Our laboratory customers grow oxide single crystals such as sapphire and garnet from the melt. We want our own Czochralski crystal growth furnace to offer them, complete with its power supply and controls.

1. It takes an iridium crucible 100 mm across and 80 mm high, supplied by the customer. It grows crystals 50 mm across and 100 mm long at up to 2,050 °C.
2. The seed travels at least 350 mm, at 0.2 to 18 mm/h, and turns at up to 35 rpm. The operator dips it quickly by hand while watching.
3. The crucible's height can be set from outside over at least 90 mm.
4. A run lasts up to five days unattended. Temperature holds within 0.5 °C, and the crystal's diameter is controlled automatically.
5. The chamber has free room 420 mm across and 750 mm high for other hot zones, and a clear view of 80 x 340 mm.
6. Cold and empty it reaches 5e-5 mbar. It then runs in argon at up to 15 kPa over the atmosphere.
7. Services: 380 V three-phase, 50 Hz, 63 A; deionised water, 60 L/min at 1.8 bar, warmed by 8 K at most; air at 6 bar in 6 mm tube; argon in 1/4 inch tube. Vacuum ports follow ISO-F160 and KF25.
8. The furnace itself, handles included, stays within 1.1 m wide, 1.55 m deep and 2.9 m high. Everything together weighs at most 1.7 t, with no single lift over 1.1 t.
9. Electrical equipment follows EN 60204-1. Heating stops if water fails, a door opens or the stop button is pressed. Surfaces within reach stay below 60 °C. No unit tips when pushed at its top with 250 N.
10. We expect 20 a year, at a works cost of 120,000 euros each without the crucible.

We are a machine builder with machining, sheet metal, welding and electrical shops. Outside suppliers cover castings, forgings, mouldings, springs, glass, ceramics, coatings, circuit boards and standard components.

The designer's answer:

**What the melt, the vacuum and the room demand**

1. **Loads.** The door's seal runs round 500 x 870 mm. Vacuum presses the door home with 0.435 m² x 101 kPa = 44 kN. If argon reaches the relief valve's 20 kPa, 8.7 kN pushes it outward. The chamber's inner wall carries vacuum on one side and water at 1.8 bar on the other, so 2.8 bar in all.

2. **Three units.** One frame for everything would be a lift of about 1.5 t, against 1.1 t allowed. I separate furnace, power cabinet and control cabinet. The furnace is the heaviest, at an estimated 955 kg.

3. **A chamber that opens in front.** A lift-off bell would seal with one round ring. But it would raise the pulling column by the chamber's inner height: 2,611 + 830 = 3,441 mm, over the 2,900 mm limit. A split cylinder with a hinged door adds no height. The split lies 95 mm in front of the axis.

**Heating the crucible and nothing else**

4. **Induction.** Resistance heaters would be hot parts inside the chamber, at more than melt temperature. A coil heats the iridium itself and stays water-cooled. It has seven turns of 14 mm copper tube, 240 mm outside. The tube's 2 mm wall exceeds the current's depth of about 1.4 mm at 2.3 kHz.

5. **The 63 A limit sets the converter.** A thyristor bridge feeds a link of 513 V x 55 A = 28 kW, for 25 kW of heating. It draws 0.816 x 55 = 45 A per phase; auxiliaries add 7 A, so 52 A. Two 40 µF capacitors and a 2:1 transformer give the coil about 1,600 A.

6. **Hot zone.** Porous ceramic 39 mm thick surrounds the crucible's 102 mm pocket. The top lid's 64 mm hole passes a 50 mm crystal.

**Weighing a crystal through a vacuum seal**

7. **Weigh the crucible from below.** Weighing the seed rod would include its seals' friction and the gas pressure: 10 mbar on a 25 mm rod is 0.5 N, or 50 g. Instead, a free rod inside the hollow crucible rod stands on a load cell. The cell's box is open to the chamber, so neither error reaches it. The controller trims the power from the mass lost and from a pyrometer.

8. **Crucible lift.** A handwheel drives a 4:1 worm and a screw of 4 mm lead: 1 mm per turn. The thread's lead angle is about 4°, so it holds itself. Two 25 mm bars guide 100 mm of travel.

**Millimetres per hour, and by hand**

9. **Pull drive.** A 7 rpm gearmotor, a 100:1 strain wave reducer and a 5 mm ball screw give 7 / 100 x 5 x 60 = 21 mm/h. A tooth clutch frees the screw for the upper handwheel, at 5 mm per turn. A spring plunger then drags on the clutch and holds the carriage.

10. **Travel.** Stops allow 400 mm. At the top, the seed rod's end is still 71 mm below its lowest lip seal. The column stands on the chamber's roof; one standing on the base would be 870 mm longer and tie the seed less directly to the chamber.

11. **Rotation.** An 80 rpm gearmotor and pulleys of 18 and 36 teeth give 40 rpm. Two bearings guide the rod; the seal housing is centred on it, so it adds no third guide.

**Walls, window and pumps**

12. **Chamber.** It is stainless 304, with a 5 mm inner wall and a 3 mm jacket. Hoop stress inside is 0.28 x 252 / 5 = 14 MPa. Buckling governs: a plain cylinder would take about 30 bar; the split, ports and flat ends are still to be calculated. Fourteen M16 bolts share 8.7 kN, about 620 N each.

13. **Window.** The quartz pane spans 108 mm between its cushions. At 15 mm thick, stress is 0.75 x 0.101 x (108 / 15)² = 4 MPa. At 10 mm it would be 9 MPa, above the 7 MPa I allow for quartz.

14. **Vacuum.** A 16 m³/h vane pump roughs 163 L; an 800 L/s diffusion pump finishes. Springs shut all four valves if current fails, or once the air has leaked away.

15. **Stopping safely.** Water, flow and door switches and the stop button lie in one chain. It drops the heating contactor. The vane pump stays on, because it backs a hot diffusion pump.

**Making twenty a year**

- **Base and column:** iron castings from foam patterns, which need no lasting tooling. The patterns allow hollow shapes; pads carry machining stock.
- **Chamber:** cut plate, rolled walls, sawn tubes and turned port flanges, welded. The door joint's sealing faces are milled after welding, so its two flanges start thicker.
- **Heads, brackets and the gear housing:** milled from blocks or bar. A casting pattern for each would not pay.
- **Cabinets:** welded 40 mm tube, with laser-cut and folded sheet. Only the slotted door and the louvred sides go to the punch.
- **Shafts and rods:** turned; the guide bars and the rods that run in seals are also ground.
- **Hot zone:** fired ceramics in plain round forms, stacked without fasteners.
- **Bought:** motors, reducer, clutch, ball screw, rails, jack, bearings, seals, pumps, gauges, instruments, thyristors, capacitors and switchgear.

**Order of assembly**

1. Level the base and lower in the lift with its balance.
2. Weld and leak-test the chamber. Slide the lower seal on to the crucible rod, lower the chamber over the rod and bolt it to the deck.
3. Centre the lower seal on the rod, then tighten it.
4. Fit electrodes, the coil's stand, coil and hot zone.
5. Fit the upper seal and column, then the seed rod and its drive.
6. Hang the door, then add valves, pumps, water and wiring.
7. Build the cabinets, anchor the control cabinet on site, connect all units and prove the interlocks.

**Check against the brief**

1. Crucible: met, 102 mm pocket. Crystal: met for size, with 0.44 L of melt for its 0.2 L and a 64 mm hole to pass. 2,050 °C: to be tested.
2. Travel: met, 400 mm. Top speed: met, 21 mm/h. The slow end is to be tested: 0.2 mm/h turns the motor itself at only about 3 rpm. Rotation: met, 40 rpm. Hand dipping: 5 mm per turn; whether one person can watch, turn the wheel and hold the button is to be tested.
3. Crucible height: met, 100 mm.
4. Five-day run, 0.5 °C and diameter control: to be tested.
5. Free room: met, 470 mm across and 830 mm high once the coil, its electrodes and its stand are out. The stand screws into a blind hole in the floor, 138 mm from the axis; welded there, it would leave only 257 mm across up to a height of 195 mm. View: met, 90 x 384 mm.
6. 5e-5 mbar: to be tested. Argon at 15 kPa: met; relief opens at 20 kPa.
7. Mains: met, 52 A. Water: the link's 28 kW and the diffusion pump's 1.2 kW give 29.2 / (1 kg/s x 4.19) = 7.0 K at full flow; whether the circuits pass 60 L/min is to be tested. Air, argon and vacuum connections: met, by 6 mm push-in, 1/4 inch ferrule, ISO-F160 and KF25.
8. Size: met, 0.99 x 1.38 x 2.61 m. Mass: met on estimate, 1.5 t in all and 955 kg in one lift; both to be weighed.
9. EN 60204-1: to be tested. Heating stop: to be tested for water, the stop button, the chamber's door and the power cabinet's doors; **missed** for the control cabinet, whose doors have locks but no switches; each needs one in the chain. Touch temperature: **missed**. The jacketed walls should stay below 50 °C, but the door's top plate, the flanges' top and the roof's front may reach 110 °C; they need sheet guards, which must themselves be tested to stay below 60 °C. The diffusion pump's boiler needs one too; the window's outer face is to be measured, and shielded if too hot. Tipping: met for the furnace, as 250 N x 2.61 m needs its 9.4 kN only 70 mm inside its feet. The power cabinet needs about 155 kg centred between its feet; to be weighed. The control cabinet would go over at an estimated 135 N, so it relies on four floor anchors; to be tested.
10. Cost: not costed; parts and shop hours must be added up before release. Foam patterns, shared parts and bought drives serve it.

**Trade-offs and open points**

- The seed's tip hangs 815 mm below bearings only 110 mm apart, so any sideways error between them grows about sevenfold at the tip.
- Without air pressure, the main valve holds only an estimated 0.4 bar from the pump side. This is not yet solved: the valve needs a stronger spring, or an interlock that keeps air out of the pump; neither is in the model yet.
- The drag plunger needs setting yearly. If it slackens while the clutch is open, the head can sink on to a hand; the clutch must therefore open only while a button beside the upper handwheel is held.
- Fitting the seed rod with its seed needs 3.05 m of height. Without holder and seed, about 2.9 m is enough, for the rod and for the water tube that goes into it.

**To be done next**

1. Work out the control cabinet's door switches (seats clear of the lock cams, and leads into the chain), the guards (their shape round hoses, bolts and the swinging door) and the button (a place clear of the sinking head, and its lead): none is in the model that follows.
2. Hold its release until all three are in: they protect people.
3. Slacken the plunger and let go of the button, to prove that the clutch catches the head.
4. Choose between the main valve's stronger spring and the interlock, and add it to the model.

design.py (build123d, millimetres) builds the pieces and their assembly, and ends with product, the parts list, where each made piece names the folder of its shop programs. Its other words: bodies: what moves as one, the first standing still; joins: how the copies of a body hold; joints: a tree, each at 0 in the pose drawn; stops: copies that meet at the end of a range; couples: gears, screws, belts and cables; followers: pushed along until they touch; springs: their two ends; cables: drawn only; order: each copy with the way it comes from, and how far; show: about six seconds of the product at work; yearly: how many are made in a year; spec: the ratings, loads, sizes and flows of such a product; drives: what moves each axis; tools: tool points with their payload; harnesses: wires and cables with their ends, holds and runs, cut to length. Part 1 of 11:

FILE: design.py
"""Induction-heated Czochralski furnace with its power cabinet and control cabinet. The pull axis is x = y = 0."""

from collections import namedtuple
from math import acos, asin, atan2, copysign, cos, degrees, hypot, pi, radians, sin, tan

from build123d import *


RIGHT, BACK, UP = Vector(1, 0, 0), Vector(0, 1, 0), Vector(0, 0, 1)
LEFT, FRONT, DOWN = -RIGHT, -BACK, -UP
ORIGIN, BOTH = (0, 0, 0), (-1, 1)


def grid(us, vs):
    return [(u, v) for u in us for v in vs]


def polar(r, angle):
    return r * cos(radians(angle)), r * sin(radians(angle))


def bolt_circle(d, count, start=0.0):
    return [polar(d / 2, start + 360 * k / count) for k in range(count)]


def about(middle, half):
    return middle - half, middle + half


def level(points, z):
    return [(x, y, z) for x, y in points]


# ---------------------------------------------------------------- standards
CLEAR = {4: 4.5, 5: 5.5, 6: 6.6, 8: 9, 10: 11, 12: 13.5, 16: 17.5}
PITCH = {3: 0.5, 4: 0.7, 5: 0.8, 6: 1, 8: 1.25, 10: 1.5, 12: 1.75, 16: 2, 20: 2.5}
CAP_HEAD = {4: 7, 5: 8.5, 6: 10, 8: 13, 10: 16, 12: 18, 16: 24}
BUTTON_HEAD = {4: 7.6, 5: 9.5, 6: 10.5}
HEXAGON = {6: (10, 4, 5.2), 8: (13, 5.3, 6.8), 10: (16, 6.4, 8.4), 12: (18, 7.5, 10.8), 16: (24, 10, 14.8)}  # flats, head, nut
G18, G14, G12, G34 = (9.73, 0.907), (13.16, 1.337), (20.96, 1.814), (26.44, 1.814)  # pipe threads: diameter, pitch
M12_FINE, M16_FINE, M20_FINE, M24_FINE, M25_FINE, PORT_DEEP = (12, 1), (16, 1.5), (20, 1.5), (24, 1.5), (25, 1.5), 12
WELD_GAP, BRAZE_GAP, RUNNING, PILOT = 0.2, 0.1, 0.04, 3
DRILL_POINT = tan(radians(20))
RING_WEB = 3.9  # KF and ISO centring rings
ISO_D, ISO_T, ISO_RECESS, ISO_RECESS_DEEP, ISO_BORE, ISO_TUBE = 225, 16, 153, 4.5, 150, 159  # ISO-F160
KF_TUBE, KF_BORE = 28, 24  # KF25
ISO_BOLTS = bolt_circle(200, 8, 22.5)
CORD, CORD_GRIP, GROOVE_W, GROOVE_DEEP = 4, 0.6, 5.4, 3
ROD_D, BUSH_D, SMALL_BUSH_D, STUB_D = 25, 32, 18, 10
TIGHT, SEAT_TIGHT = 0.04, 0.01  # oversize of bushes and spring pins in H7 bores, and of k5 bearing seats
PIN_D, WASHER_T, WHEEL_JOURNAL = 3, 2, 14 - RUNNING
LOCK_WASHER = (6.4, 11, 0.7)  # DIN 6798 A, pressed flat
CIRCLIP, ROD_CIRCLIP = (14.3, 1), (23.9, 1.2)  # DIN 471 for shafts of 15 and 25
DOWEL_D, DOWEL_L, DOWEL_HOLE, IRON_DOWEL_HOLE = 6, 20, 5.98, 5.99  # ISO 8734: tight in steel, light in cast iron
DOWEL_SLOT, DOWEL_DEEP, KNOCK_OUT = (7, 6.03), 11, 4
BALL_AT = 0.45  # of a ball valve's length
PORT_SEAL, GAUGE_SEAL = (13.7, 20.6, 2), (21.5, 28.6, 2.5)  # bonded seals G1/4 and G1/2
SMALL_RING, SMALL_RING_SEAT, LARGE_RING, LARGE_GROOVE = (19.6, 2.2), (22, 1.7), (162, 5), (6.7, 4)  # O-rings: mean diameter and cord; their seats: width and depth

# ---------------------------------------------------------------- base
BASE_X, BASE_FRONT = 425, -310
BASE_BACK, BASE_WALL, DECK_T = 400, 18, 26
BASE_BOTTOM, BASE_FLOOR, SHOULDER, DECK, STEP_Y = 16, 36, 660, 732, -92
SCOOP_X, SCOOP_Y, SCOOP_Z = 215, -150, 608
WELL_R = 285
FEET = grid(about(0, 305), (BASE_FRONT + 32, BASE_BACK - 32))
COVER_W, COVER_H, COVER_T, COVER_Z, COVER_PAD = 564, 544, 6, 298, 8
COVER_KNOBS = grid(about(0, 264), about(-6, 234))
HATCH_X, HATCH_Z = 240, (80, 520)
BASE_PLATE, BASE_PLATE_AT = (134, 84), (-353, 606)
RIB_YS, RIB_T, RIB_H = (0, 220), 14, 40
DECK_HATCH, DECK_COVER, DECK_COVER_T, DECK_SCREWS = (84, 76), (116, 108), 3, grid(about(0, 50), about(0, 46))
HOSE_HOLE, HOSE_HOLE_AT, BASE_EARTH = 40, (-345, 260), (350, 160)

# ---------------------------------------------------------------- crucible lift
LIFT_RANGE, JACK_LEAD, JACK_RATIO = (-70, 30), 4, 4
LIFT_WHEEL_X, LIFT_WHEEL_Z, DIAL_T = 343, 598, 14
DIAL_D, DIAL_SCREWS, DIAL_TICKS, TICK, TICK_R = 114, bolt_circle(60, 3, 90), 20, (9, 1.5, 0.3), 49  # 0.05 of lift a tick
JACK_Y, WORM_OFFSET, JACK_H = 104, 25, 50
WORM_Y = JACK_Y + WORM_OFFSET
LIFT_PAD, LIFT_PAD_SIZE, LIFT_PLATE, BAR_SOCKET, SHELF_T = 44, (240, 160), 20, 4, 14
JACK_Z = LIFT_WHEEL_Z - JACK_H / 2
BAR_TOP = JACK_Z - LIFT_PLATE
BAR_FOOT = LIFT_PAD + LIFT_PLATE
SLIDE_H = 80
SLIDE_Z = BAR_TOP - SLIDE_H - LIFT_RANGE[1]
BARS = grid(about(0, 80), (0,))
LIFT_FOOT_SCREWS = grid(about(0, 35), about(0, 55))
JACK_SCREWS = grid(about(0, 30), (-28, 8))
JACK_NUT_BORE, JACK_NUT_SCREWS = 30.5, bolt_circle(44, 4, 45)
CELL_L, CELL_H, CELL_FIXED, CELL_LOADED, CELL_ROWS = 130, 22, -136, -30, about(0, 7.5)
CELL_ARM_T, CELL_STOP_GAP = 20, 0.4
BOX, BOX_X, BOX_H, BOX_FLOOR, BOX_ROOM, BOX_LID_T, BOX_CORD_PATH = (216, 90), -68, 82, 28, (180, 44), 14, (192, 56, 16)
BOX_SCREWS, BOX_LID_SCREWS, BOX_PORT_Z = grid((-20, 70), (-4, 32)), grid((-90, -30, 30, 90), about(0, 38)), 62
BOX_Z = SLIDE_Z + CELL_ARM_T
CELL_Z = BOX_Z + BOX_FLOOR
ROD_FOOT_H, ROD_BORE, ROD_TOP_GAP = 22, 19, 6
LID_BOSS_D, LID_BOSS_H, ROD_SOCKET, ROD_PILOT = 40, 32, 29, 15.5
LEAD_IN, LEAD_IN_ANGLE = 2.5, 18  # for the rod's O-ring, to ISO 3601-2
ROD_NECK, ROD_NOSE, ROD_THREAD_Z, ROD_SHOULDER, ROD_TIP_L, ROD_CORD = 21.9, 5.5, 13.5, 16.5, 14, 2
WEIGH_ROD_D, WEIGH_THREAD, WEIGH_STUD = 16, 10, 18
ROD_FOOT_Z = CELL_Z + CELL_H
WEIGH_ROD_Z, CRUCIBLE_ROD_Z = ROD_FOOT_Z + ROD_FOOT_H, BOX_Z + BOX_H + LID_BOSS_H - ROD_SOCKET
BEVEL_HALF, BEVEL_STUB, BEVEL_PIN, BEVEL_SCREWS = 22, 42, 33, about(0, 14)
RIM_R, RIM_Z, RIM_ROUND, HUB_L, HUB_BORE, WHEEL_KEYWAY, HEAVY_WASHER_T = 55, 48, 8, 26, 12, (4, 7.8), 4  # handwheels
HANDLE_AT, HANDLE_SEAT, WHEEL_NUT_DEEP = (0, RIM_R, RIM_Z + 6), 14, 11.5
SOCKET_AT = BEVEL_HALF + 1  # where a shaft's socket begins on a gearbox stub
SHELF_Z = LIFT_WHEEL_Z - BEVEL_HALF
LIFT_WHEEL_OUT = WORM_Y - BASE_FRONT + DIAL_T + 2
CROSS_SHAFT_L = LIFT_WHEEL_X - SOCKET_AT - 41

# ---------------------------------------------------------------- chamber
BORE_R, WALL_T, JACKET_R, JACKET_T = 250, 5, 275, 3
MID_Z, INSIDE_H, END_T, DOOR_END_T = 1145, 830, 25, 12
FLOOR_Z, CEILING_Z = about(MID_Z, INSIDE_H / 2)
UNDER_Z, ROOF_Z = FLOOR_Z - END_T, CEILING_Z + END_T
DOOR_UNDER, DOOR_TOP = FLOOR_Z - DOOR_END_T, CEILING_Z + DOOR_END_T
SPLIT_Y, BODY_FLANGE_T, DOOR_FLANGE_T, FLANGE_W, FLANGE_H, FLANGE_R = -95, 25, 20, 600, 960, 3
BODY_Y, DOOR_Y = SPLIT_Y + BODY_FLANGE_T, SPLIT_Y - DOOR_FLANGE_T
DOOR_BOLTS = grid(about(0, 281), [190 * k for k in range(-2, 3)]) + grid(about(0, 112), about(0, 462))
DOOR_CORD, DOOR_CORD_PATH, DOOR_GROOVE, DOOR_GROOVE_FLANK = 8, (500, 870, 40), (14, 6), 30  # a dovetail: floor and depth
CUTTER_ENTRY_W, CUTTER_ENTRY_L = 15, 16  # the groove is open at its corners, where the dovetail cutter goes in
HINGE_X, HINGE_ZS, KNUCKLE_D, KNUCKLE_H, HINGE_PIN, HINGE_SHANK = -326, about(MID_Z, 295), 32, 40, 14, 12
BODY_OPENING, DOOR_OPENING, OPENING_R, DOOR_SWITCH_AT, FLANGE_EARTH = 460, 430, 20, (150, 462), (188, 462)
WINDOW_W, WINDOW_H, WINDOW_CLEAR, WINDOW_Y, WINDOW_FRAME_T = 156, 440, (90, 384), -292, 8
WINDOW_Z = CEILING_Z - WINDOW_H / 2
PANE, PANE_T, PANE_GAP, WINDOW_CORD_PATH = (112, 406), 15, 0.5, (101, 395, 10)  # the pane stays so far off the steel on both sides
PANE_POCKET_DEEP, PANE_GROOVE_DEEP = PANE_T + 2 * PANE_GAP, GROOVE_DEEP - PANE_GAP
PANE_R, PANE_POCKET, PANE_POCKET_R, WINDOW_CLEAR_R = 10, (PANE[0] + 1, PANE[1] + 1), 8, 6
WINDOW_SCREWS = grid(about(0, 68), (-165, -55, 55, 165)) + grid(about(0, 38), about(0, 212))
WINDOW_BARBS, WINDOW_BARB_DEEP = about(0, 196), 20
WINDOW_DEEP, WINDOW_BORE, WINDOW_RING, WINDOW_BYPASS, BORE_PLUG_L = 56, 8, (65, 210), (12, 206, -41), 5
DOOR_WATER, RETURN_BLOCK_H, RETURN_BLOCK_OUT, RETURN_BLOCK_IN = (-150, -217), 54, 38, 28
END_WATER, ROOF_WATER_REACH, ROOF_BLOCK_H, WATER_BORE = grid(about(0, 222), (-42,)), 38, 22, 10
CHANNEL = [END_WATER[0], (-160, -42), (-160, 105), (160, 105), (160, -42), END_WATER[1]]
CHANNEL_W, CHANNEL_DEEP, CHANNEL_COVER_W, CHANNEL_COVER_T = 18, 17, 26, 4
BODY_BAFFLE_ZS, DOOR_BAFFLE_ZS, BAFFLE_T, BAFFLE_GAP = (968, 1295), (850, 970, 1090), 3, 70
NECK_BORE, NECK_D = 117, 133
NECK_TOP, NECK_FLANGE_D, NECK_FLANGE_T = 1673, 210, 45
NECK_SCREWS = bolt_circle(186, 8, 22.5)
UPPER_SEAL_H, LOWER_SEAL_H, SEAL_CAP_T, LIP_D, LIP_T, BUSH_L = 144, 84, 8, 40, 7, 25
LIPS, LIP_GRIP, SEAL_FLOAT = 3, 0.3, 1  # seals on a rod; each housing shifts so far each way, to be centred on its rod
BARREL_D, BARREL_L, BARREL_WALL = 76, 72, 3
BARREL_GROOVES, BARREL_FLAT, NIPPLES, NIPPLE_D, NIPPLE_L = ((4, 15), (18, 44)), 29, ((75, 10), (105, 24)), 8, 24
CAP_SCREWS, LOWER_SEAL_SCREWS, LOWER_CORD_D = bolt_circle(58, 4, 45), bolt_circle(100, 4, 45), 60
GAUGE_AT, GAUGE_Z, GAUGE_STEM = (-210, 10), 1735, 63
PYROMETER_TURN, PYROMETER_TILT, SIGHT_FROM, SIGHT_L, SIGHT_D, SIGHT_THREAD = -4.5, 16, 509, 62, 26, (16, 1)
SIGHT_SPOT = (-32, 30)  # the pyrometer looks past the crystal at the melt near the wall
JACKET_INLET = (180, 935)  # angle from +x, height
RELIEF_PORT = (180, 1538)
GAS_PORTS = [(135, 820), (135, 1450)]
BOSS_D, BOSS_R = 36, 296
WATER_BOSS_L = BOSS_R - JACKET_R + 5
LUG_T, LUG_X, LUG_Y, LUG_EYE = 15, 415, 65, (388, -38)
LUG_HOLES = grid((325, LUG_EYE[0]), about(0, -LUG_EYE[1]))
EYE_SHANK, REAR_EYES = 40, grid(about(0, 250), (355,))  # with the lugs' eyes they surround the centre of gravity

# ---------------------------------------------------------------- hot zone
SEAT_Z, STEM_Z, PEDESTAL_Z, PEDESTAL_T = 850, 872, 930, 12
WEIGH_ROD_L = SEAT_Z - WEIGH_ROD_Z
CRUCIBLE_D, CRUCIBLE_H, CRUCIBLE_WALL, CRUCIBLE_Z, MELT_Z = 100, 80, 2.5, 1000, 1065
SHIELD_D, SHIELD_Z, CROWN_Z, CROWN_H, SIGHT_GAP = 180, 1090, 1150, 30, 28
RETAINING_TUBE = SHIELD_D + 4, SHIELD_D + 10
SHIELD_BORE, SIGHT_SILL = 110, 3
CROWN_PIECES, CROWN_START, LID_RING_H, TAPE_W = 6, -81, 21, 14
CROWN_ARC = (180 - 2 * CROWN_START) / CROWN_PIECES
COIL_R, COIL_TUBE, COIL_PITCH, COIL_TURNS, COIL_TOP, COIL_TAIL = 113, 14, 18, 7, 1112, 22
COIL_Z = COIL_TOP - COIL_PITCH * COIL_TURNS
COIL_POSTS = (51, 171, 291)
COIL_COMBS, COMB_W, COMB_DEEP = (90, 210, 330), 12, 11
STAND_AT, STAND_D, STAND_STUD, INSULATOR_H, INSULATOR_THREAD = (137, 20), 20, 12, 60, 20
TERMINAL_T, LEAD_BLOCK_T, LEAD_X, LEAD_SCREWS = 18, 24, 186, grid((160,), about(0, 16))
TERMINAL_X, TERMINAL_Y, TERMINAL_STEP = 210, 37, 10
TERMINAL_BORE_Y, TERMINAL_PLUG_L, COIL_WALL, ELECTRODE_Y = 28, 4, 2, 16
FEED_ANGLE, FEED_R, FEED_PLATE_T, ELECTRODE_D = 40, 325, 30, 16
STUFFING_D, STUFFING_Z, GLAND_FLATS, GLAND_THREAD, ELECTRODE_THREAD = 20.7, 11, 30, 8, 14
LEAD_ZS = [z + (TERMINAL_T + LEAD_BLOCK_T) / 2 for z in (COIL_Z, COIL_TOP)]
FEED_Z = sum(LEAD_ZS) / 2
ELECTRODE_PITCH, ELECTRODE_KNEE_Y = 46, 66  # the leads pass the port as a close pair, so that their fields cancel at its wall
ELECTRODE_ZS = about(FEED_Z, ELECTRODE_PITCH / 2)
ELECTRODE_END, ELECTRODE_BEND = FEED_R + 70, 3 * ELECTRODE_D
ELECTRODE_HOLE, ELECTRODE_STUD, COLLAR_D, COLLAR_L, GLAND_H = ELECTRODE_D + 0.2, 28, 22, 10, 10
GUARD_L, GUARD_FLANGE_T, GUARD_FLATS, GUARD_SCREWS = 96, 8, ELECTRODE_PITCH - 1, grid(about(0, 29), (0,))
INSULATOR_Z = COIL_Z - TERMINAL_T / 2 - HEAVY_WASHER_T - INSULATOR_H
SEED_ROD_Z, CHUCK_TOP, CHUCK_L, SEED_D, SEED_GRIP = 1330, 1207, 57, 6, 16
SEED_PIN, SEED_PIN_HOLE, SEED_PIN_LOOP, SEED_ROD_BORE, HOLDER_STUDS = 1.5, 1.6, 5.6, 14, (10, 14)

# ---------------------------------------------------------------- column and pull head
PULL_RANGE, SCREW_LEAD, REDUCER_RATIO = (-5, 395), 5, 100
COLUMN_X, COLUMN_FRONT, COLUMN_BACK, COLUMN_Z, COLUMN_TOP = 70, 150, 250, ROOF_Z + 20, 2395
COLUMN_FOOT_X, COLUMN_FOOT_FRONT, COLUMN_FOOT_H = 86, 186, 162
COLUMN_SCREWS = grid(about(0, 36), (196, 232))
COLUMN_DOWELS, HEAD_DOWELS, HOUSING_DOWELS = grid((0,), (184, 238)), grid(about(0, 66), (0,)), grid(about(0, 25), (162,))
COLUMN_WALL, COLUMN_R, COLUMN_ENDS, COLUMN_BAYS, RAIL_EDGE, RAIL_EDGE_H = 14, 5, (25, 22), 4, (-22.5, -10), 3
SCREW_Y, SCREW_L, SHAFT_X = 85, 600, 90
LEDGE_Z, LEDGE_X, LEDGE_FRONT, LEDGE_T, STOP_AT, STOP_L = 1805, 52, 50, 26, (40, 62), 25
RAIL_XS, RAIL_Z, RAIL_L, BLOCK_H = about(0, 30), 1810, 580, 28
COLUMN_FACE_T, RAIL_EDGE_Z = 20, RAIL_Z + 7
COLUMN_CLAMPS = [(4, COLUMN_FRONT, z) for z in (60, 310, 500, 720)]  # these holes hold it on the mill
RAIL_HOLES = [20 + 60 * k for k in range(10)]
SADDLE_Z, SADDLE_H, SADDLE_X, SADDLE_T = 1910, 130, 82, 12
SADDLE_Y = COLUMN_FRONT - BLOCK_H - SADDLE_T
BLOCKS = grid(RAIL_XS, about(0, 34))
BLOCK_HOLES, BLOCK_NIPPLE, NUT_NIPPLE = grid(about(0, 13), about(0, 13)), (30.7, 0, 22), (-22.5, 29, -5)
BLOCK_SCREWS = [(x + u, z + v) for x, z in BLOCKS for u, v in BLOCK_HOLES]
HEAD_SCREWS, EAR_T, EAR_X, ARM_X = grid(about(0, 67), about(0, 42)), 14, 75, 49  # the arm tapers to leave the cutter room at the ears
HEAD_X, HEAD_Y, HEAD_Z, ARM_TOP, HEAD_TOP = 53, (-50, 40), 1835, 1975, 2025
NUT_SCREWS = [polar(23.5, a) for a in (0, 45, 135, 180, 225, 315)]
SPINDLE_BEARINGS, SPINDLE_BEARING = (1880, 1990), (25, 47, 12)  # 6005
SCREW_BEARING = (15, 32, 9)  # 7002 and 6002
RETAINER_T, SPINDLE_RETAINER_Z = 3, SPINDLE_BEARINGS[1] + SPINDLE_BEARING[2]
SPINDLE_RETAINER_SCREWS, THRUST_RETAINER_SCREWS = bolt_circle(58, 4, 45), bolt_circle(52, 4, 45)
SPIN_PULLEY_Z, PULLEY_ROOM, NUT_PILOT = SPINDLE_RETAINER_Z + 6, 70, 36
PULLEY_W, PULLEY_RIM, BELT_W, BELT_T = 14, 1.5, 10, 1
BELT_PITCH, BELT_TOOTH, PULLEY_GAP = 5, (2.65, 1.8, 1.2), (3, 1.8, 1.3)  # T5 to ISO 17396: width at the root, at the tip, and height
SPINDLE_NUT_Z = SPIN_PULLEY_Z + PULLEY_W
SPINDLE_PULLEY_D, MOTOR_PULLEY_D, FAST_PULLEY_D = 56.5, 27.8, 37.4  # T5: 36, 18 and 24 teeth
HEAD_CAP_T, HEAD_CAP_SCREWS, STAY_AT = 4, grid(about(0, 44), (-41, 33)), (-38, -14)
UNION_Z, UNION_BODY_Z, UNION_TOP, UNION_D, UNION_PORTS = 2053, 2072, 2145, 56, (2095, 2123)
INNER_TUBE, BEARING_SPACER, OUTER_SPACER = (7, 9), (25.4, 31.75), (41, 46.8)
UNION_RING_SEAT = (21.3, 2.8)  # an O-ring in the relief of the thread, as to ISO 6149
SPACER_Z = SPINDLE_BEARINGS[0] + SPINDLE_BEARING[2]
SCREW_ROOM, SPINDLE_ROOM, SHAFT_ROOM, NUT_ROOM, GEARHEAD_ROOM = 26, 40, 22, 42, 61  # clear bores
SPIN_MOTOR_X, SPIN_MOTOR_Z, BRACKET_T, MOTOR_D = 147, 1945, 12, 104
MOTOR_SCREWS, BRACKET_SCREWS = grid(about(0, 44), about(0, 44)), grid(about(0, 36), (SPIN_MOTOR_Z - 16,))
SPIN_MOTOR_L, PULL_MOTOR_L, MOTOR_FLANGE_T = 88, 83, 5
BELT_TAKE_UP = 6
TOP_PLATE_T, TOP_FRONT = 22, 42
HOUSING_Z = COLUMN_TOP + TOP_PLATE_T
HOUSING_H, SIDE_BOX_H = 111, 93
SCREW_SHOULDER, FAST_PULLEY_Z = HOUSING_Z - 2 * SCREW_BEARING[2], HOUSING_Z + RETAINER_T + 2
FLOATING_Z, FLOAT = SCREW_SHOULDER - SCREW_L - SCREW_BEARING[2], 0.2
GEAR_ROOM_H, HOUSING_FOOT_T, HOUSING_WALL_SCREWS, REDUCER_SEAT = 50, 10, grid((-59,), (56, 120)), (70.1, 90.4)
HOUSING_SCREWS = grid((-50, 0, 50), (162,))
SHAFT_CAP_SCREWS, SHAFT_CAP_T = grid((0,), about(0, 26)), 4
REDUCER_SCREWS, REDUCER_FLANGE_T, REDUCER_SINK = bolt_circle(80, 4), 8, 4.5
REDUCER_MOUTH, MOTOR_SPIGOT_L, SPIGOT_PLAY = 44, 4, 0.02  # H7 on h6
CLUTCH_Z, CLUTCH_PIN, CLUTCH_D, CLUTCH_HUB, CLUTCH_DRUM, CLUTCH_FLAT = HOUSING_Z + 24, 6, 52, 30, (10, 19), 5
MAGNET_ZS, MAGNET_SCREWS = (22, 34, 37), bolt_circle(61, 3, 30)
BRAKE_Z, BRAKE_THREAD, BRAKE_NOSE, BRAKE_L = CLUTCH_Z + sum(CLUTCH_DRUM) / 2, 16, 3, 58
CLUTCH_LEAD = CLUTCH_Z + sum(MAGNET_ZS[:2]) / 2
SPIN_KEY_Z, SCREW_KEY_Z = SPIN_PULLEY_Z + 4, FAST_PULLEY_Z + 6.5
FAST_WHEEL_Z, FAST_WHEEL_ANGLE, FAST_WHEEL_OUT = 1762, -63, 152
WHEEL_BRACKET_T, WHEEL_HOUSING, WHEEL_HOUSING_SCREWS = 14, (45, 150), (88, 124)
WHEEL_BRACKET_Z = FAST_WHEEL_Z - BEVEL_HALF - WHEEL_BRACKET_T
WHEEL_BRACKET_SCREWS = grid((160, 175), (WHEEL_BRACKET_Z - 11,))
DOG_Z, SWITCH_Y, SWITCH_SCREWS, SWITCH_SEAT, PLUNGER_TRAVEL = 1888, 204, about(0, 10), 6, 3
SWITCH_ZS = (DOG_Z + PULL_RANGE[0] - 8, DOG_Z + PULL_RANGE[1] + 8)

# ---------------------------------------------------------------- vacuum and water
PORT_Z, PORT_FROM = 1190, 236
KF_SCREWS = grid(about(0, 33), (0,))
PORT_Y, VALVE_ARM, KF_ARM = 400, 138, 50
STUB_Y, STUB_R, STUB_ANGLES = 330, 125, {"Pirani": 45, "cold cathode": 90, "vent": 135, "roughing": 225}
PUMP_Y = PORT_Y + RING_WEB + VALVE_ARM
VALVE_D, VALVE_WALL, COLLAR_BORE, VALVE_SEAT_Z, VALVE_STROKE, POPPET_STROKE = 204, 3, 180, 30, 50, 12
BONNET_Z, BONNET_D, BONNET_T, BONNET_BORE, BONNET_CORD_D, BONNET_SCREWS = 259, 236, 20, 40, 192, bolt_circle(218, 8, 22.5)
VALVE_PLATE_T, VALVE_HUB_H, VALVE_CORD_D, VALVE_GUIDE_H, VALVE_VENT = 14, 28, LARGE_RING[0], 66, (25, 0)
VALVE_GROOVE, VALVE_GROOVE_ENTRY = (4.7, *LARGE_GROOVE), 6.2  # a dovetail: mouth, floor and depth; the hole where its cutter goes in
VALVE_CYLINDER_Z, VALVE_CYLINDER_L, CYLINDER_SCREWS = BONNET_Z + BONNET_T + VALVE_GUIDE_H, 104, grid(about(0, 36), about(0, 36))  # ISO 21287, bore 80
VALVE_STEM_TOP, VALVE_STUD = VALVE_CYLINDER_Z - 10 - VALVE_STROKE, 15
BELLOWS, VALVE_SPRING, BELLOWS_L = (60, 80), (28, 39), BONNET_Z - VALVE_SEAT_Z - VALVE_PLATE_T
PUMP_POST, PUMP_POST_WALL, PILOTS_Z, PILOT_SCREWS, PILOT_SEAT, PILOT_YS, SKID_EARTH = 80, 4, 300, grid((0,), about(0, 56)), 15, (-33, -11, 11, 33), (280, 690)
DIFFUSION_H, FORELINE, DIFFUSION_WATER = 500, (-170, 0, 330), (210, 390)
DIFFUSION_Z = PORT_Z - VALVE_ARM - RING_WEB - DIFFUSION_H
STAND_SCREWS, SKID_T = bolt_circle(160, 4, 45), 10
SKID_Z, SKID_FEET, BUFFER_D, BUFFER_H, VANE_FOOT_T = 30, grid((-210, 290), (475, 910)), 25, 30, 12
SKID_TOP = SKID_Z + SKID_T
VANE_AT, VANE_FEET, VANE_INLET, VANE_EXHAUST = (40, 830), grid(about(0, 130), about(0, 61)), (-187, 0, 280), (-70, 0, 280)
MANIFOLD_W, MANIFOLD_L, MANIFOLD_Y, MANIFOLD_BORE = 36, 310, 60, 18
MANIFOLD_GAUGE, MANIFOLD_PORTS = 24, [80 + 38 * k for k in range(6)]
MANIFOLD_SCREWS, MANIFOLD_DROP = (58, 250), 20
SUPPLY_Z, SUPPLY_OFF, RETURN_Z, RETURN_OFF = 290, 10, 376, 50
FLOW_SWITCH_L, FLOW_LEAD, DISTRIBUTOR_L, DISTRIBUTOR_W, DISTRIBUTOR_PORTS = 44, (20, 0, 22), 94, 30, (50, 80)

# ---------------------------------------------------------------- cabinets, each from its front left corner on the floor
Cabinet = namedtuple("Cabinet", "width depth front bottom sill top screws feet eyes")
TUBE, TUBE_WALL, SHEET, ROOF_T, PLINTH_T, PLATE_T = 40, 3, 1.5, 2, 4, 3
PANEL_PLAY, SIDE_FOLD, PLUG, PLUG_T, DOOR_GAP, CORNER_GAP = 0.04, 30, 33.8, 15, 2, 0.25
BEND_R = {1.5: 2.5, 4: 4}  # inside radius by the thickness of the sheet
POWER = Cabinet(800, 700, 28, 28, 72, 1833, (200, 700, 1200, 1700), grid((55, 745), (40, 660)), grid((72, 728), (68 + PLUG / 2, 660 - PLUG / 2)))
CONTROL = Cabinet(680, 540, 0, 35, 78, 1733, (190, 790, 980, 1620), grid((55, 625), (125, 500)), grid((20, 660), (20, 520)))
POWER_AT, CONTROL_AT = Pos(-1335, -520, 0) * Rot(0, 0, 10), Pos(560, -272, 0)
ANCHORS, ANCHOR_H = grid((110, 570), (125, 400)), 100  # the light control cabinet is bolted to the floor through its plinth
MID_RAIL_Z, PLATE_SCREW_IN = 885, 90

POWER_DOOR_Z, POWER_DOOR_T, POWER_PIVOT = (74, 1774), 22, (12, 11)
NARROW_DOOR_X, WIDE_DOOR_X, MULLION_X, DOOR_HEAD_H = (0, 199), (213, 800), 206, 20
HEADER_ZS = (POWER_DOOR_Z[1] + DOOR_GAP, POWER.top + ROOF_T)
MULLION_W, MULLION_T, DOOR_SWITCHES_AT = 70, 12, grid(about(MULLION_X, 23), (1500,))
DOOR_TAB, DOOR_TAB_T = (38, 100), POWER.front - POWER_DOOR_T
NARROW_TONGUES, DOOR_STOPS = grid((MULLION_X,), (330, 790, 1690)), grid((WIDE_DOOR_X[0] + 8,), (200, 990, 1565))
ISOLATOR_AT, ISOLATOR_CASE, ISOLATOR_PLATE_T, ISOLATOR_SCREWS = (360, 1450), (70, 80), 6, grid(about(0, 47), about(0, 47))
CATCH_Y, CATCH_FOOT_T, CATCH_SCREWS, POWER_CATCH_ZS, CONTROL_CATCH_X = 33, 4, grid(about(0, 16), (0,)), (450, 1400), 300
POWER_STUDS, CONTROL_STUDS, STUD_FLANGE = [(45, 220), (680, 1170)], [(150, 470), (580, 200), (605, 1080)], 1
POWER_EARTH, CONTROL_EARTH, FRAME_STUD_X = (110, 110), (340, 120), 650
BEARER_XS = about(POWER.width / 2, 150)  # two more rails under the floor carry cores and capacitors
METER_X = 514
VENT_SLOT, VENT_SLOTS = (6, 38), grid([498 + 12 * (k - 17.5) for k in range(36)], [158 + 51 * k for k in range(4)])
SIGN, SIGN_AT = (450, 156), (503, 1053)
TAG = (44, 16)
TAGS = grid(about(METER_X, 107), (1492,)) + grid((METER_X, *about(METER_X, 146)), (1315,)) + grid((METER_X, *about(METER_X, 107)), (1188,))
POWER_LOCK = (256, 888)
HOOD, HOOD_AT, HOOD_RISE, HOOD_SCREWS = (604, 604), (400, 360), 40, grid(about(0, 270), about(0, 270))
ROOF_HOLE, SCREEN, SCREEN_H = (480, 480), (490, 490), 20
SCREEN_SLOT, SCREEN_SLOTS = (3, 100), grid([10 * (k - 22) for k in range(45)], [115 * (k - 1.5) for k in range(4)])
CORE_W, CORE_H, CORE_T, LIMB, CORE_BAR_T, CORE_GAPS = 240, 260, 90, 70, 12, (4, 0)  # reactor and transformer
FORMER, FORMER_R, FORMER_T, FORMER_END = (LIMB + 8, CORE_T + 8), 6.5, 2.5, 5
LIMB_X, HALF_CORE_H = (CORE_W - LIMB) / 2, (CORE_H + LIMB) / 2
WINDING_Z, WINDING_H = CORE_BAR_T + LIMB + FORMER_END, CORE_H - LIMB - 2 * FORMER_END
LAYERS, LAYER_H, LEAD_OUT_W, RIBBON_R = (0, 16, 19, 37), 160, 18, 1.5  # primary, barrier and secondary, outward from the former
TAIL_X, PRIMARY_Y, SECONDARY_Y, TAIL_D, TAIL_FLAT, LINK_BEND, LINK_RISE = 23, 104, 77, 36, 14.5, 42, 50
LEAD_OUT_Z = WINDING_H + 30  # the torch stays clear of the insulation
TAIL_H, TAIL_PORT_ZS, SECONDARY_TAIL_H, SECONDARY_PORT_ZS = 60, (22,), 84, (18, 50)
CORES_AT, CORE_FOOT_SCREWS, TIE_RODS = [(400, 170), (400, 370)], grid(about(0, 205), about(0, 55)), grid(about(0, 175), (0,))
CAPACITORS_AT, CAPACITOR_SCREWS = [(228, 560), (572, 560)], grid(about(0, 100), about(0, 76))
CAN, CAPACITOR_H, CAPACITOR_STUDS, CAPACITOR_STUD_L = (300, 125, 420), 450, grid(about(0, 60), about(0, 32)), 20
CAPACITOR_PORTS, TANK_BAR_W, TANK_BAR_T = [(x, -CAN[1] / 2, CAN[2] - 30) for x in about(0, 120)], 50, 6
MAIN_BREAKER_AT, MAIN_BREAKER_SCREWS, MAIN_BREAKER_SEAT = (140, 1690), grid(about(0, 12.5), about(0, 45)), 50
COOLER_AT, COOLER_L, COOLER_T, COOLER_SCREWS = (400, 1130), 540, 20, grid(about(0, 250), about(0, 50))
RECTIFIER_XS, INVERTER_XS, MODULE_SCREWS = (-200, -130, -60), (80, 220), grid((0,), about(0, 40))
MODULE_H, BUSBAR_W, BUSBAR_T, BUSBAR_END, THERMAL_SWITCH_AT = 30, 14, 3, 12, (10, 30, COOLER_T)
PHASE, CATHODE, ANODE, MODULE_TAP = 23, 0, -23, 13  # terminals 1, 2 and 3 of a dual thyristor module, and their depth
RETURN_HOLES = grid(RECTIFIER_XS, (ANODE,)) + grid(INVERTER_XS, (CATHODE,))
INVERTER_SNUBBERS_AT = grid(about(sum(INVERTER_XS) / 2, 26), (0,))  # the inverter's snubbers lie on the cooling plate, under the busbars
FIRING_BOARD, FIRING_BOARD_AT, BOARD_RISE, BOARD_T, BOARD_R = (280, 180), (480, 1420), 10, 2.4, 2
GATE_XS, TERMINALS_IN = sorted(side * (22 + 24 * k) for side in BOTH for k in range(5)), 8
FIRING_TERMINALS = {  # place along the edge, and nets from pin 1
    "line current": (-110, "LINE1 LINE2 LINE3"), "thermal switch": (-80, "+24V COOL"), "contactor": (-55, "CONTACTOR GND"), "supply": (-25, "SUPPLY GND"),
    "control": (36, "METER +5V KNOB GND SET SAFE HALT START +24V"), "sense turn": (76, "SENSE4 MIDDLE"), "sync": (108, "MIDDLE SENSE1 SENSE2 SENSE3"),
}
GATE_TERMINALS = {f"gate {k}": (x, f"GATE{k} CATHODE{k}") for k, x in enumerate(GATE_XS)}
# width, height and depth of the case, and its places on the power plate
PLATE_GEAR = {
    "Line fuses": ((106, 150, 60), [(250, 1480)]),
    "Current transformer": ((44, 30, 65), grid((185, 250, 315), (1285,))),
    "Sync transformer": ((78, 70, 60), [(662, 1420)]),
    "Snubber": ((44, 90, 20), [(COOLER_AT[0] + x, 970) for x in RECTIFIER_XS]),
    "Shunt": ((25, 100, 12), [(410, 985)]),
}
GEAR_FOOT_T, FUSE_XS, WINDOW_RISE, SHUNT_BLOCKS, SHUNT_H = 2, (-33, 0, 33), 38, about(0, 38), 28

CONTROL_DOOR_Z, CONTROL_DOOR_T, CONTROL_PIVOT = (120, 863), 20, (58, 10)
LEFT_DOOR_X, RIGHT_DOOR_X = (42, 338.5), (341.5, 638)
CONTROL_LOCKS = [(418, 813), (418, 170)]
BREAKER_TONGUES = grid(LEFT_DOOR_X[1:], (260, 720))
FASCIA_Z, CONTROL_SIGN, CONTROL_SIGN_AT = 1610, (246, 46), (172, 1650)
BEZEL_AT, BEZEL_DEEP, BEZEL_SCREWS, STRAP_SCREWS = (194, 684), 26, grid(about(0, 70), about(0, 60)), grid(about(0, 54), (0,))
LOUVRE, LOUVRES = (84, 12, 5), grid(about(0, 90), [1532 + 25 * k for k in range(4)])
BEZEL_BOX, BEZEL_T, BREAKER_SHOULDER = (122, 140), 8, 44
SIDE_PULL, SIDE_PULL_AT, SIDE_GLAND_AT = (24, 32), (165, 1233), (160, 229)
DRIVE_BOARD, DRIVE_BOARDS_AT = (160, 100), [(230, 780), (450, 780)]
DRIVE_TERMINALS = {"supply": (-55, "SUPPLY GND"), "motor": (-26, "TACHO_A TACHO_B MOTOR_A MOTOR_B"), "control": (37, "DRIVE LIMITS MOTOR_A REVERSE RUN GND SET REF TACHO")}

DUCT, DUCT_XS, DUCT_ZS, DUCT_SCREWS = (400, 40, 80), about(340, 220), (308, 488, 690), grid(about(0, 170), (0,))
DUCT_MIDDLE, DUCT_SLOTS = (sum(DUCT_XS) / 2, (DUCT_ZS[0] + DUCT_ZS[-1]) / 2), [20 * k for k in range(-9, 10)]
DUCT_SLOT_W, DUCT_MOUTHS = 10, (-190, -10, 190)
INDICATOR_SHELF, INDICATOR_SHELF_Y = (CONTROL.width - 2 * TUBE, 120), 190
DIN_L, DIN_H, DIN_CATCH_H, DIN_SCREWS = 400, 7.5, 5.5, grid(about(0, 188), (0,))
POWER_RAIL, POWER_DUCT, CONTROL_RAILS = (420, 1675), (506, 1560), [(340, 590), (340, 400), (340, 240)]
POWER_WATER, POWER_MAINS = [(250, 335), (330, 335)], (300, 150)
CABLE_WINDOW, CABLE_WINDOW_AT, COIL_CABLE, COIL_CABLE_XS = (130, 64), (660, 640), 24, about(0, 22)
CLEAT, CLEAT_T, CLEAT_SCREWS = (170, 44), 15, grid(about(0, 75), (22,))
SMALL_GLAND, LARGE_GLAND, SMALL_GLAND_BORE, LARGE_GLAND_BORE, PIVOT_HOLE = G12[0], 32, 9, 24, 8.3
POWER_LINK_GLAND, POWER_SIGNAL_GLAND = (722, 770), (660, 770)
ENTRY_Z, ENTRY_XS, SIGNAL_ENTRY_X = 148, {"link": 490, "pull head": 210, "sensors": 280, "pumps": 410}, 340  # the control cabinet's glands
ENTRY_WINDOW, ENTRY_WINDOW_X = (350, 56), 350
POWER_PIVOTS = grid((POWER_PIVOT[0], POWER.width - POWER_PIVOT[0]), POWER_PIVOT[1:])
CONTROL_PIVOTS = grid((CONTROL_PIVOT[0], CONTROL.width - CONTROL_PIVOT[0]), CONTROL_PIVOT[1:])
POWER_SIDE_Z = (POWER.sill + TUBE, POWER.top - TUBE)
LOWER_SIDE_Z, UPPER_SIDE_Z = (CONTROL.sill + TUBE, MID_RAIL_Z - TUBE / 2), (MID_RAIL_Z + TUBE / 2, CONTROL.top - TUBE)
POWER_PLATE_Z, CONTROL_PLATE_Z = (MID_RAIL_Z, POWER.top - TUBE / 2 - 40), (CONTROL.sill + TUBE / 2, MID_RAIL_Z)
PANEL_X, PANEL_Z, FASCIA_ZS = (TUBE + 1, CONTROL.width - TUBE - 1), (UPPER_SIDE_Z[0], FASCIA_Z), (FASCIA_Z, UPPER_SIDE_Z[1] - PANEL_PLAY)

# bezel width and height, bezel thickness, depth behind the panel, places
INSTRUMENTS = {
    "Large meter": (120, 120, 10, 60, grid(about(METER_X, 107), (1607,))),
    "Small meter": (80, 80, 10, 55, grid((METER_X, *about(METER_X, 146)), (1402,))),
    "Output meter": (90, 50, 6, 50, [(166, 1545)]),
    "Output display": (90, 44, 4, 90, [(286, 1543)]),
    "Speed display": (79, 42, 4, 60, grid((510,), (1368, 1230))),
    "Temperature controller": (108, 108, 8, 150, [(230, 1307)]),
    "Balance indicator": (284, 110, 8, 160, [(230, 1166)]),
    "Vacuum indicator": (480, 88, 6, 260, [(340, 987)]),
}
DOOR_METERS = ("Large meter", "Small meter")
FACES = {name: [f"{name} face"] for name in (*DOOR_METERS, "Output meter", "Balance indicator", "Vacuum indicator")}
# keys and dividing ribs that stand in an instrument's window: size and place
WINDOW_BARS = {
    "Vacuum indicator": [*[((14, 12), (x, -16)) for x in (-122, -96, -74, 28, 50, 72, 94)], ((272, 3), (-11, 3)), ((3, 66), (-11, 0))],
    "Balance indicator": [((140, 4), (-47, 6))],
}
RACK_SCREWS, BEZEL_RIM = grid(about(0, 232), about(0, 37)), 4
BEZEL_LAP, CLIP_DOVETAIL = 8, [(0, 3.5), (-2, 5), (-2, -5), (0, -3.5)]
INDICATOR_SHELF_Z = INSTRUMENTS["Vacuum indicator"][4][0][1] - (INSTRUMENTS["Vacuum indicator"][1] - BEZEL_LAP) / 2
PANEL_CONTROLS = {
    "Set knob": [(166, 1480), (121, 1422), (468, 1320), (468, 1180)],
    "Red button": [(554, 1545), (554, 1494), (540, 1320), (540, 1180)],
    "Signal lamp": [(230, 1422), (330, 1422)],
    "Stop button": [(286, 1480)],
}
DOOR_CONTROLS = {"Square button": grid((METER_X - 107, METER_X), (1245,)), "Power knob": [(METER_X + 107, 1245)]}
BREAKER_H, CONTROL_DEEP, TOGGLE_DEEP = {"Mains isolator": ISOLATOR_CASE[1], "Main breaker": 130, "Door breaker": 85}, 42, 30
CONTROL_HOLE, TOGGLE_AT, LOCK_HOLE = 22.3, (480, 1518), 19.2
# width, height, depth from the rail, height of the nose, depth of the shoulders, poles
DIN_DEVICES = {
    "Main contactor": (55, 114, 130, 68, 91, 3), "Pump contactor": (45, 85, 97, 51, 68, 3), "Branch breaker": (35.6, 85, 68, 45, 44, 2),
    "Motor breaker": (45, 90, 78, 45, 50, 3), "Rail supply": (40, 125, 113, 100, 100, 4), "Safety relay": (22.5, 99, 114, 60, 90, 4), "Terminal row": (124, 48, 42, 20, 32, 20),
    "Earth block": (40, 48, 42, 20, 36, 4),
}

# ---------------------------------------------------------------- what holds and takes the wiring
TIE_BAR_L, TIE_BAR_H, TIE_BAR_W, TIE_BAR_T, TIE_BAR_FOOT, TIE_BAR_SCREWS = 440, 20, 10, 3, 20, grid(about(0, 211), (0,))
BASE_BAR = (320, BASE_BACK, 410)
JACKET_BAR_ANGLE, JACKET_BAR_Z = 65, 1170  # between the pump port and the electrodes' port
CABLE_SADDLE, CABLE_SADDLE_H, SADDLE_IN, POST_TIE_Z = 28, 8, 17, 450
COLUMN_BAY = (COLUMN_TOP - COLUMN_Z - sum(COLUMN_ENDS) + COLUMN_WALL) / COLUMN_BAYS
COLUMN_RIB_ZS = [COLUMN_Z + COLUMN_ENDS[0] + k * COLUMN_BAY - COLUMN_WALL / 2 for k in range(1, COLUMN_BAYS)]
TIE_SLOT, TIE_BRIDGE, CORE_TIE_X = (8, 4), 8, -140  # two slots in a plate and the bridge between them, none narrower than the plate is thick
# places of those slots, and the angle at which the wires pass
POWER_TIES = {
    "link middle": (727, 1270, 90), "link high": (727, 1420, 90), "signal low": (665, 960, 90), "signal middle": (707, 1300, 90), "signal high": (707, 1400, 90),
    "riser": (680, 1690, 90), "top": (640, 1745, 0), "sensing high": (326, 1480, 90), "sensing low": (326, 1370, 90), "sense turn": (510, 925, 90),
    "gates left": (235, 1232, 0), "gates right": (480, 1232, 0), "reactor": (470, 930, 90), "tank": (560, 940, 90),
}
SENSOR_RISER = {f"riser {z}": (78, z, 90) for z in range(350, 900, 120)}
CONTROL_TIES = {"panel": (120, 800, 90), "instruments": (560, 800, 90), "bonds": (560, 220, 90)} | SENSOR_RISER
SKID_TIES = {"water left": (-130, 475, 0), "water right": (130, 475, 0), "pilots": (160, 570, 0), "sensors": (290, 540, 0), "pumps in": (215, 640, 0), "pumps out": (290, 640, 0)}
MOTOR_GLAND, MOTOR_GLAND_AT, METER_STUDS = (14, 14), (0, -22), grid(about(0, 18), (0,))
SHUNT_FUSES, SOLENOID_COVER = (18, 36, 24), (66, 82)
# sockets in the instruments' backs: plug, place, and size of the mouth
SOCKETS = {
    "Output display": {"all": ("pluggable 3.81 4", (0, 0), (17, 12))},
    "Speed display": {"all": ("pluggable 3.81 4", (0, 0), (17, 12))},
    "Temperature controller": {"mains": ("pluggable 5.08 3", (28, -30), (16, 16)), "pyrometer": ("pluggable 3.81 3", (-28, -30), (13, 12)), "signals": ("pluggable 3.81 13", (0, 28), (52, 12))},
    "Balance indicator": {"mains": ("pluggable 5.08 3", (105, -25), (16, 16)), "output": ("pluggable 3.81 2", (105, 25), (9, 12)), "cell": ("D-sub 9", (-95, 0), (20, 11))},
    "Vacuum indicator": {"mains": ("pluggable 5.08 3", (190, 0), (16, 16)), "valve supply": ("pluggable 3.81 2", (-215, 22), (9, 12)), "Pirani": ("D-sub 9", (-160, 0), (20, 11)),
                         "cold cathode": ("BNC", (-105, 0), (15, 15)), "valves": ("pluggable 3.81 5", (-50, 0), (21, 12))},
}
SOCKET_DEEP, UNION_TAIL = 8, 50


# ================================================================ features that many pieces share
STANDING = (Align.CENTER, Align.CENTER, Align.MIN)
CUT = Mode.SUBTRACT


def on(point, along=UP, across=None):
    """A place whose z points along, and whose x points across."""
    along = Vector(along).normalized()
    return Location(Plane(point, x_dir=across or (UP.cross(along) if abs(along.Z) < 0.999 else RIGHT), z_dir=along))


def radial(angle, r, z):
    return on((*polar(r, angle), z), polar(1, angle))


def spread(place, points, z=0.0, along=UP):
    return [place * on((x, y, z), along) for x, y in points]


def block(xs, ys, zs, r=0.0, mode=Mode.ADD):
    """A box between the given limits, its upright edges rounded by r."""
    with BuildSketch(Plane.XY.offset(zs[0])) as plan:
        with Locations((sum(xs) / 2, sum(ys) / 2)):
            Rectangle(abs(xs[1] - xs[0]), abs(ys[1] - ys[0]))
        if r:
            fillet(plan.vertices(), r)
    extrude(plan.sketch, zs[1] - zs[0], dir=UP, mode=mode)


def slab(size, zs, r=0.0, mode=Mode.ADD, at=(0, 0)):
    block(about(at[0], size[0] / 2), about(at[1], size[1] / 2), zs, r, mode)


def prism(points, span, plane=Plane.XY, r=0.0, mode=Mode.ADD):
    """A third number on a point is that corner's own radius."""
    with BuildSketch(plane.offset(span[0])) as outline:
        Polygon(*[point[:2] for point in points], align=None)
        for x, y, radius, *_ in [(*point, r) for point in points]:
            if radius:
                fillet(outline.vertices().sort_by_distance((x, y, 0))[0], radius)
    extrude(outline.sketch, span[1] - span[0], dir=plane.z_dir, mode=mode)


def both_sides(half):
    return half + [(-x, *rest) for x, *rest in half[::-1]]


def boss(d, length, points=(ORIGIN,), along=UP, mode=Mode.ADD):
    with Locations(*[on(p, along) for p in points]):
        Cylinder(d / 2, length, align=STANDING, mode=mode)


def drill(d, depth, points=(ORIGIN,), along=UP):
    boss(d, depth, points, along, CUT)


def blind(d, depth, points=(ORIGIN,), along=UP):
    """A hole that ends in the drill's point."""
    drill(d, depth, points, along)
    with Locations(*[on(p, along) * Pos(0, 0, depth) for p in points]):
        Cone(d / 2, 0, DRILL_POINT * d / 2, align=STANDING, mode=CUT)


def thread_of(size):
    """Diameter and pitch; a plain number is a coarse metric thread."""
    return size if isinstance(size, tuple) else (size, PITCH[size])


def core_of(size):
    d, pitch = thread_of(size)
    return round(d - pitch + 0.01, 1) if d < 14 else round(2 * (d - pitch)) / 2


def tap_hole(size, depth, points=(ORIGIN,), along=UP, drilled=None):
    """A blind tapped hole; its core runs three pitches further, or as far as drilled."""
    d, pitch = thread_of(size)
    blind(core_of(size), drilled or depth + 3 * pitch, points, along)
    drill(d, depth, points, along)


def dowel_seats(d, depth, pair, along=UP, slot_deep=None):
    """A reamed hole for the first pin; for the second a slot that points at it, and takes up the error in their distance."""
    first, second = map(Vector, pair)
    drill(d, depth, [first], along)
    with BuildSketch(Plane(on(second, along, second - first))) as slot:
        SlotOverall(*DOWEL_SLOT)
    extrude(slot.sketch, slot_deep or depth, dir=along, mode=CUT)


def cross_hole(z, d=PIN_D, along=RIGHT):
    drill(d, 80, [Vector(0, 0, z) - along * 40], along)


def spin(profile, place=Location(), mode=Mode.ADD, arc=360):
    """Revolves (radius, height) points about the z of place."""
    with BuildSketch(Plane(place * Location(Plane.XZ))) as half:
        Polygon(*profile, align=None)
    revolve(half.sketch, Axis.Z.located(place), arc, mode=mode)


def hexagon(flats, zs, mode=Mode.ADD):
    with BuildSketch(Plane.XY.offset(zs[0])) as plan:
        RegularPolygon(flats / 2, 6, major_radius=False)
    extrude(plan.sketch, zs[1] - zs[0], dir=UP, mode=mode)


def steps(start, *lands):
    """The profile of a solid shaft from start through (diameter, end) lands."""
    profile = [(0, start)]
    for d, end in lands:
        profile += [(d / 2, profile[-1][1]), (d / 2, end)]
    return profile + [(0, profile[-1][1])]


def threaded_end(size, shoulder, tip):
    """The profile from a shoulder over the relief and the thread to its chamfered tip."""
    d, pitch = thread_of(size)
    root, out = d / 2 - 0.7 * pitch, copysign(pitch, tip - shoulder)
    return [(root, shoulder), (root, shoulder + 2 * out), (d / 2, shoulder + 2 * out), (d / 2, tip - 0.7 * out), (root, tip), (0, tip)]


def round_groove(d, zs, cord=CORD, width=GROOVE_W):
    """For a ring of mean diameter d, which lies on the inner wall."""
    inner = (d - cord) / 2
    outer = inner + width
    spin([(inner, zs[0]), (outer, zs[0]), (outer, zs[1]), (inner, zs[1])], mode=CUT)


def screw_head(d, at):
    """A slotted pan head on a bought unit's case."""
    x, y, z = at
    spin([(0, 0), (d / 2, 0), (d / 2, 0.25 * d), (0.35 * d, 0.4 * d), (0, 0.4 * d)], Pos(at))
    slab((d, 1.2), (z + 0.2 * d, z + 0.4 * d), mode=CUT, at=(x, y))


def cord_groove(path, cord, width):
    """Size and corner radius of the outer and the inner wall; the cord is stretched round the inner one."""
    w, h, r = path
    return [((w + 2 * out, h + 2 * out), r + out) for out in (width - cord / 2, -cord / 2)]


def track(path, cord, width, zs):
    (outer, outer_r), (inner, inner_r) = cord_groove(path, cord, width)
    with BuildSketch(Plane.XY.offset(zs[0])) as band:
        RectangleRounded(*outer, outer_r)
        RectangleRounded(*inner, inner_r, mode=CUT)
    extrude(band.sketch, zs[1] - zs[0], dir=UP, mode=CUT)


def kf_flange(place, length):
    """A KF25 flange that faces along the z of place, on its tube."""
    bore, tube = KF_BORE / 2, (KF_TUBE - BRAZE_GAP) / 2
    spin([(bore, -length), (tube, -length), (tube, -4.6), (20, -3), (20, 0), (13.1, 0), (13.1, -2.5), (bore, -2.5)], place)


def iso_flange(place, hole, thick=ISO_T):
    """An ISO-F160 flange that faces along the z of place."""
    bore, rim, recess = ISO_BORE / 2, ISO_D / 2, ISO_RECESS / 2
    spin([(bore, -thick), (rim, -thick), (rim, -1), (rim - 1, 0), (recess, 0), (recess, -ISO_RECESS_DEEP), (bore, -ISO_RECESS_DEEP)], place)
    if hole:
        with Locations(*spread(place, ISO_BOLTS, -thick)):
            Cylinder(hole / 2, thick, align=STANDING, mode=CUT)


def pan(size, deep, t=SHEET):
    """Sheet with four edges folded down; its face lies on z = 0."""
    hanging, outside = (Align.CENTER, Align.MAX), BEND_R[t] + t
    for span, run, plane in ((*size, Plane.XZ), (*size[::-1], Plane.YZ)):
        with BuildSketch(plane) as fold:
            RectangleRounded(span, 4 * deep, outside, align=hanging)
            with Locations((0, -t)):
                RectangleRounded(span - 2 * t, 4 * deep, BEND_R[t], align=hanging, mode=CUT)
            Rectangle(span + 2, 2 * deep, mode=Mode.INTERSECT)
        extrude(fold.sketch, run / 2 - outside, both=True)
        with BuildSketch(plane) as flanges:  # they run on past the bend, to meet at the corners
            with Locations(*grid(about(0, (span - t) / 2), (-outside,))):
                Rectangle(t, deep - outside, align=hanging)
        extrude(flanges.sketch, run / 2 - t - CORNER_GAP, both=True)


def turned(profile):
    with BuildPart() as piece:
        spin(profile)
    return piece.part


def sleeve(bore, outside, length):
    return turned([(bore / 2, 0), (outside / 2, 0), (outside / 2, length), (bore / 2, length)])


def flat(size, t, holes=(), d=0.0, r=2.0):
    with BuildPart() as piece:
        slab(size, (0, t), r)
        if holes:
            drill(d, t, level(holes, 0))
    return piece.part


# ================================================================ standard parts
def make_screw(name):
    standard, size = name.split(" M")
    d, length = map(int, size.split("x"))
    with BuildPart() as screw:
        shank = [(0, -length), (d / 2 - 0.5, -length), (d / 2, 0.5 - length), (d / 2, 0)]
        if standard == "ISO4762":
            r = CAP_HEAD[d] / 2
            spin(shank + [(r, 0), (r, 0.9 * d), (r - 0.09 * d, d), (0, d)])
            hexagon(round(0.82 * d), (0.45 * d, d), CUT)
        elif standard == "ISO7380":
            r = BUTTON_HEAD[d] / 2
            spin(shank + [(r, 0), (r, 0.08 * d), (0.8 * r, 0.33 * d), (0.45 * r, 0.55 * d), (0, 0.55 * d)])
            hexagon(0.6 * d, (0.22 * d, d), CUT)
        else:
            spin(shank + [(0, 0)])
            hexagon(HEXAGON[d][0], (0, HEXAGON[d][1]))
    return screw.part
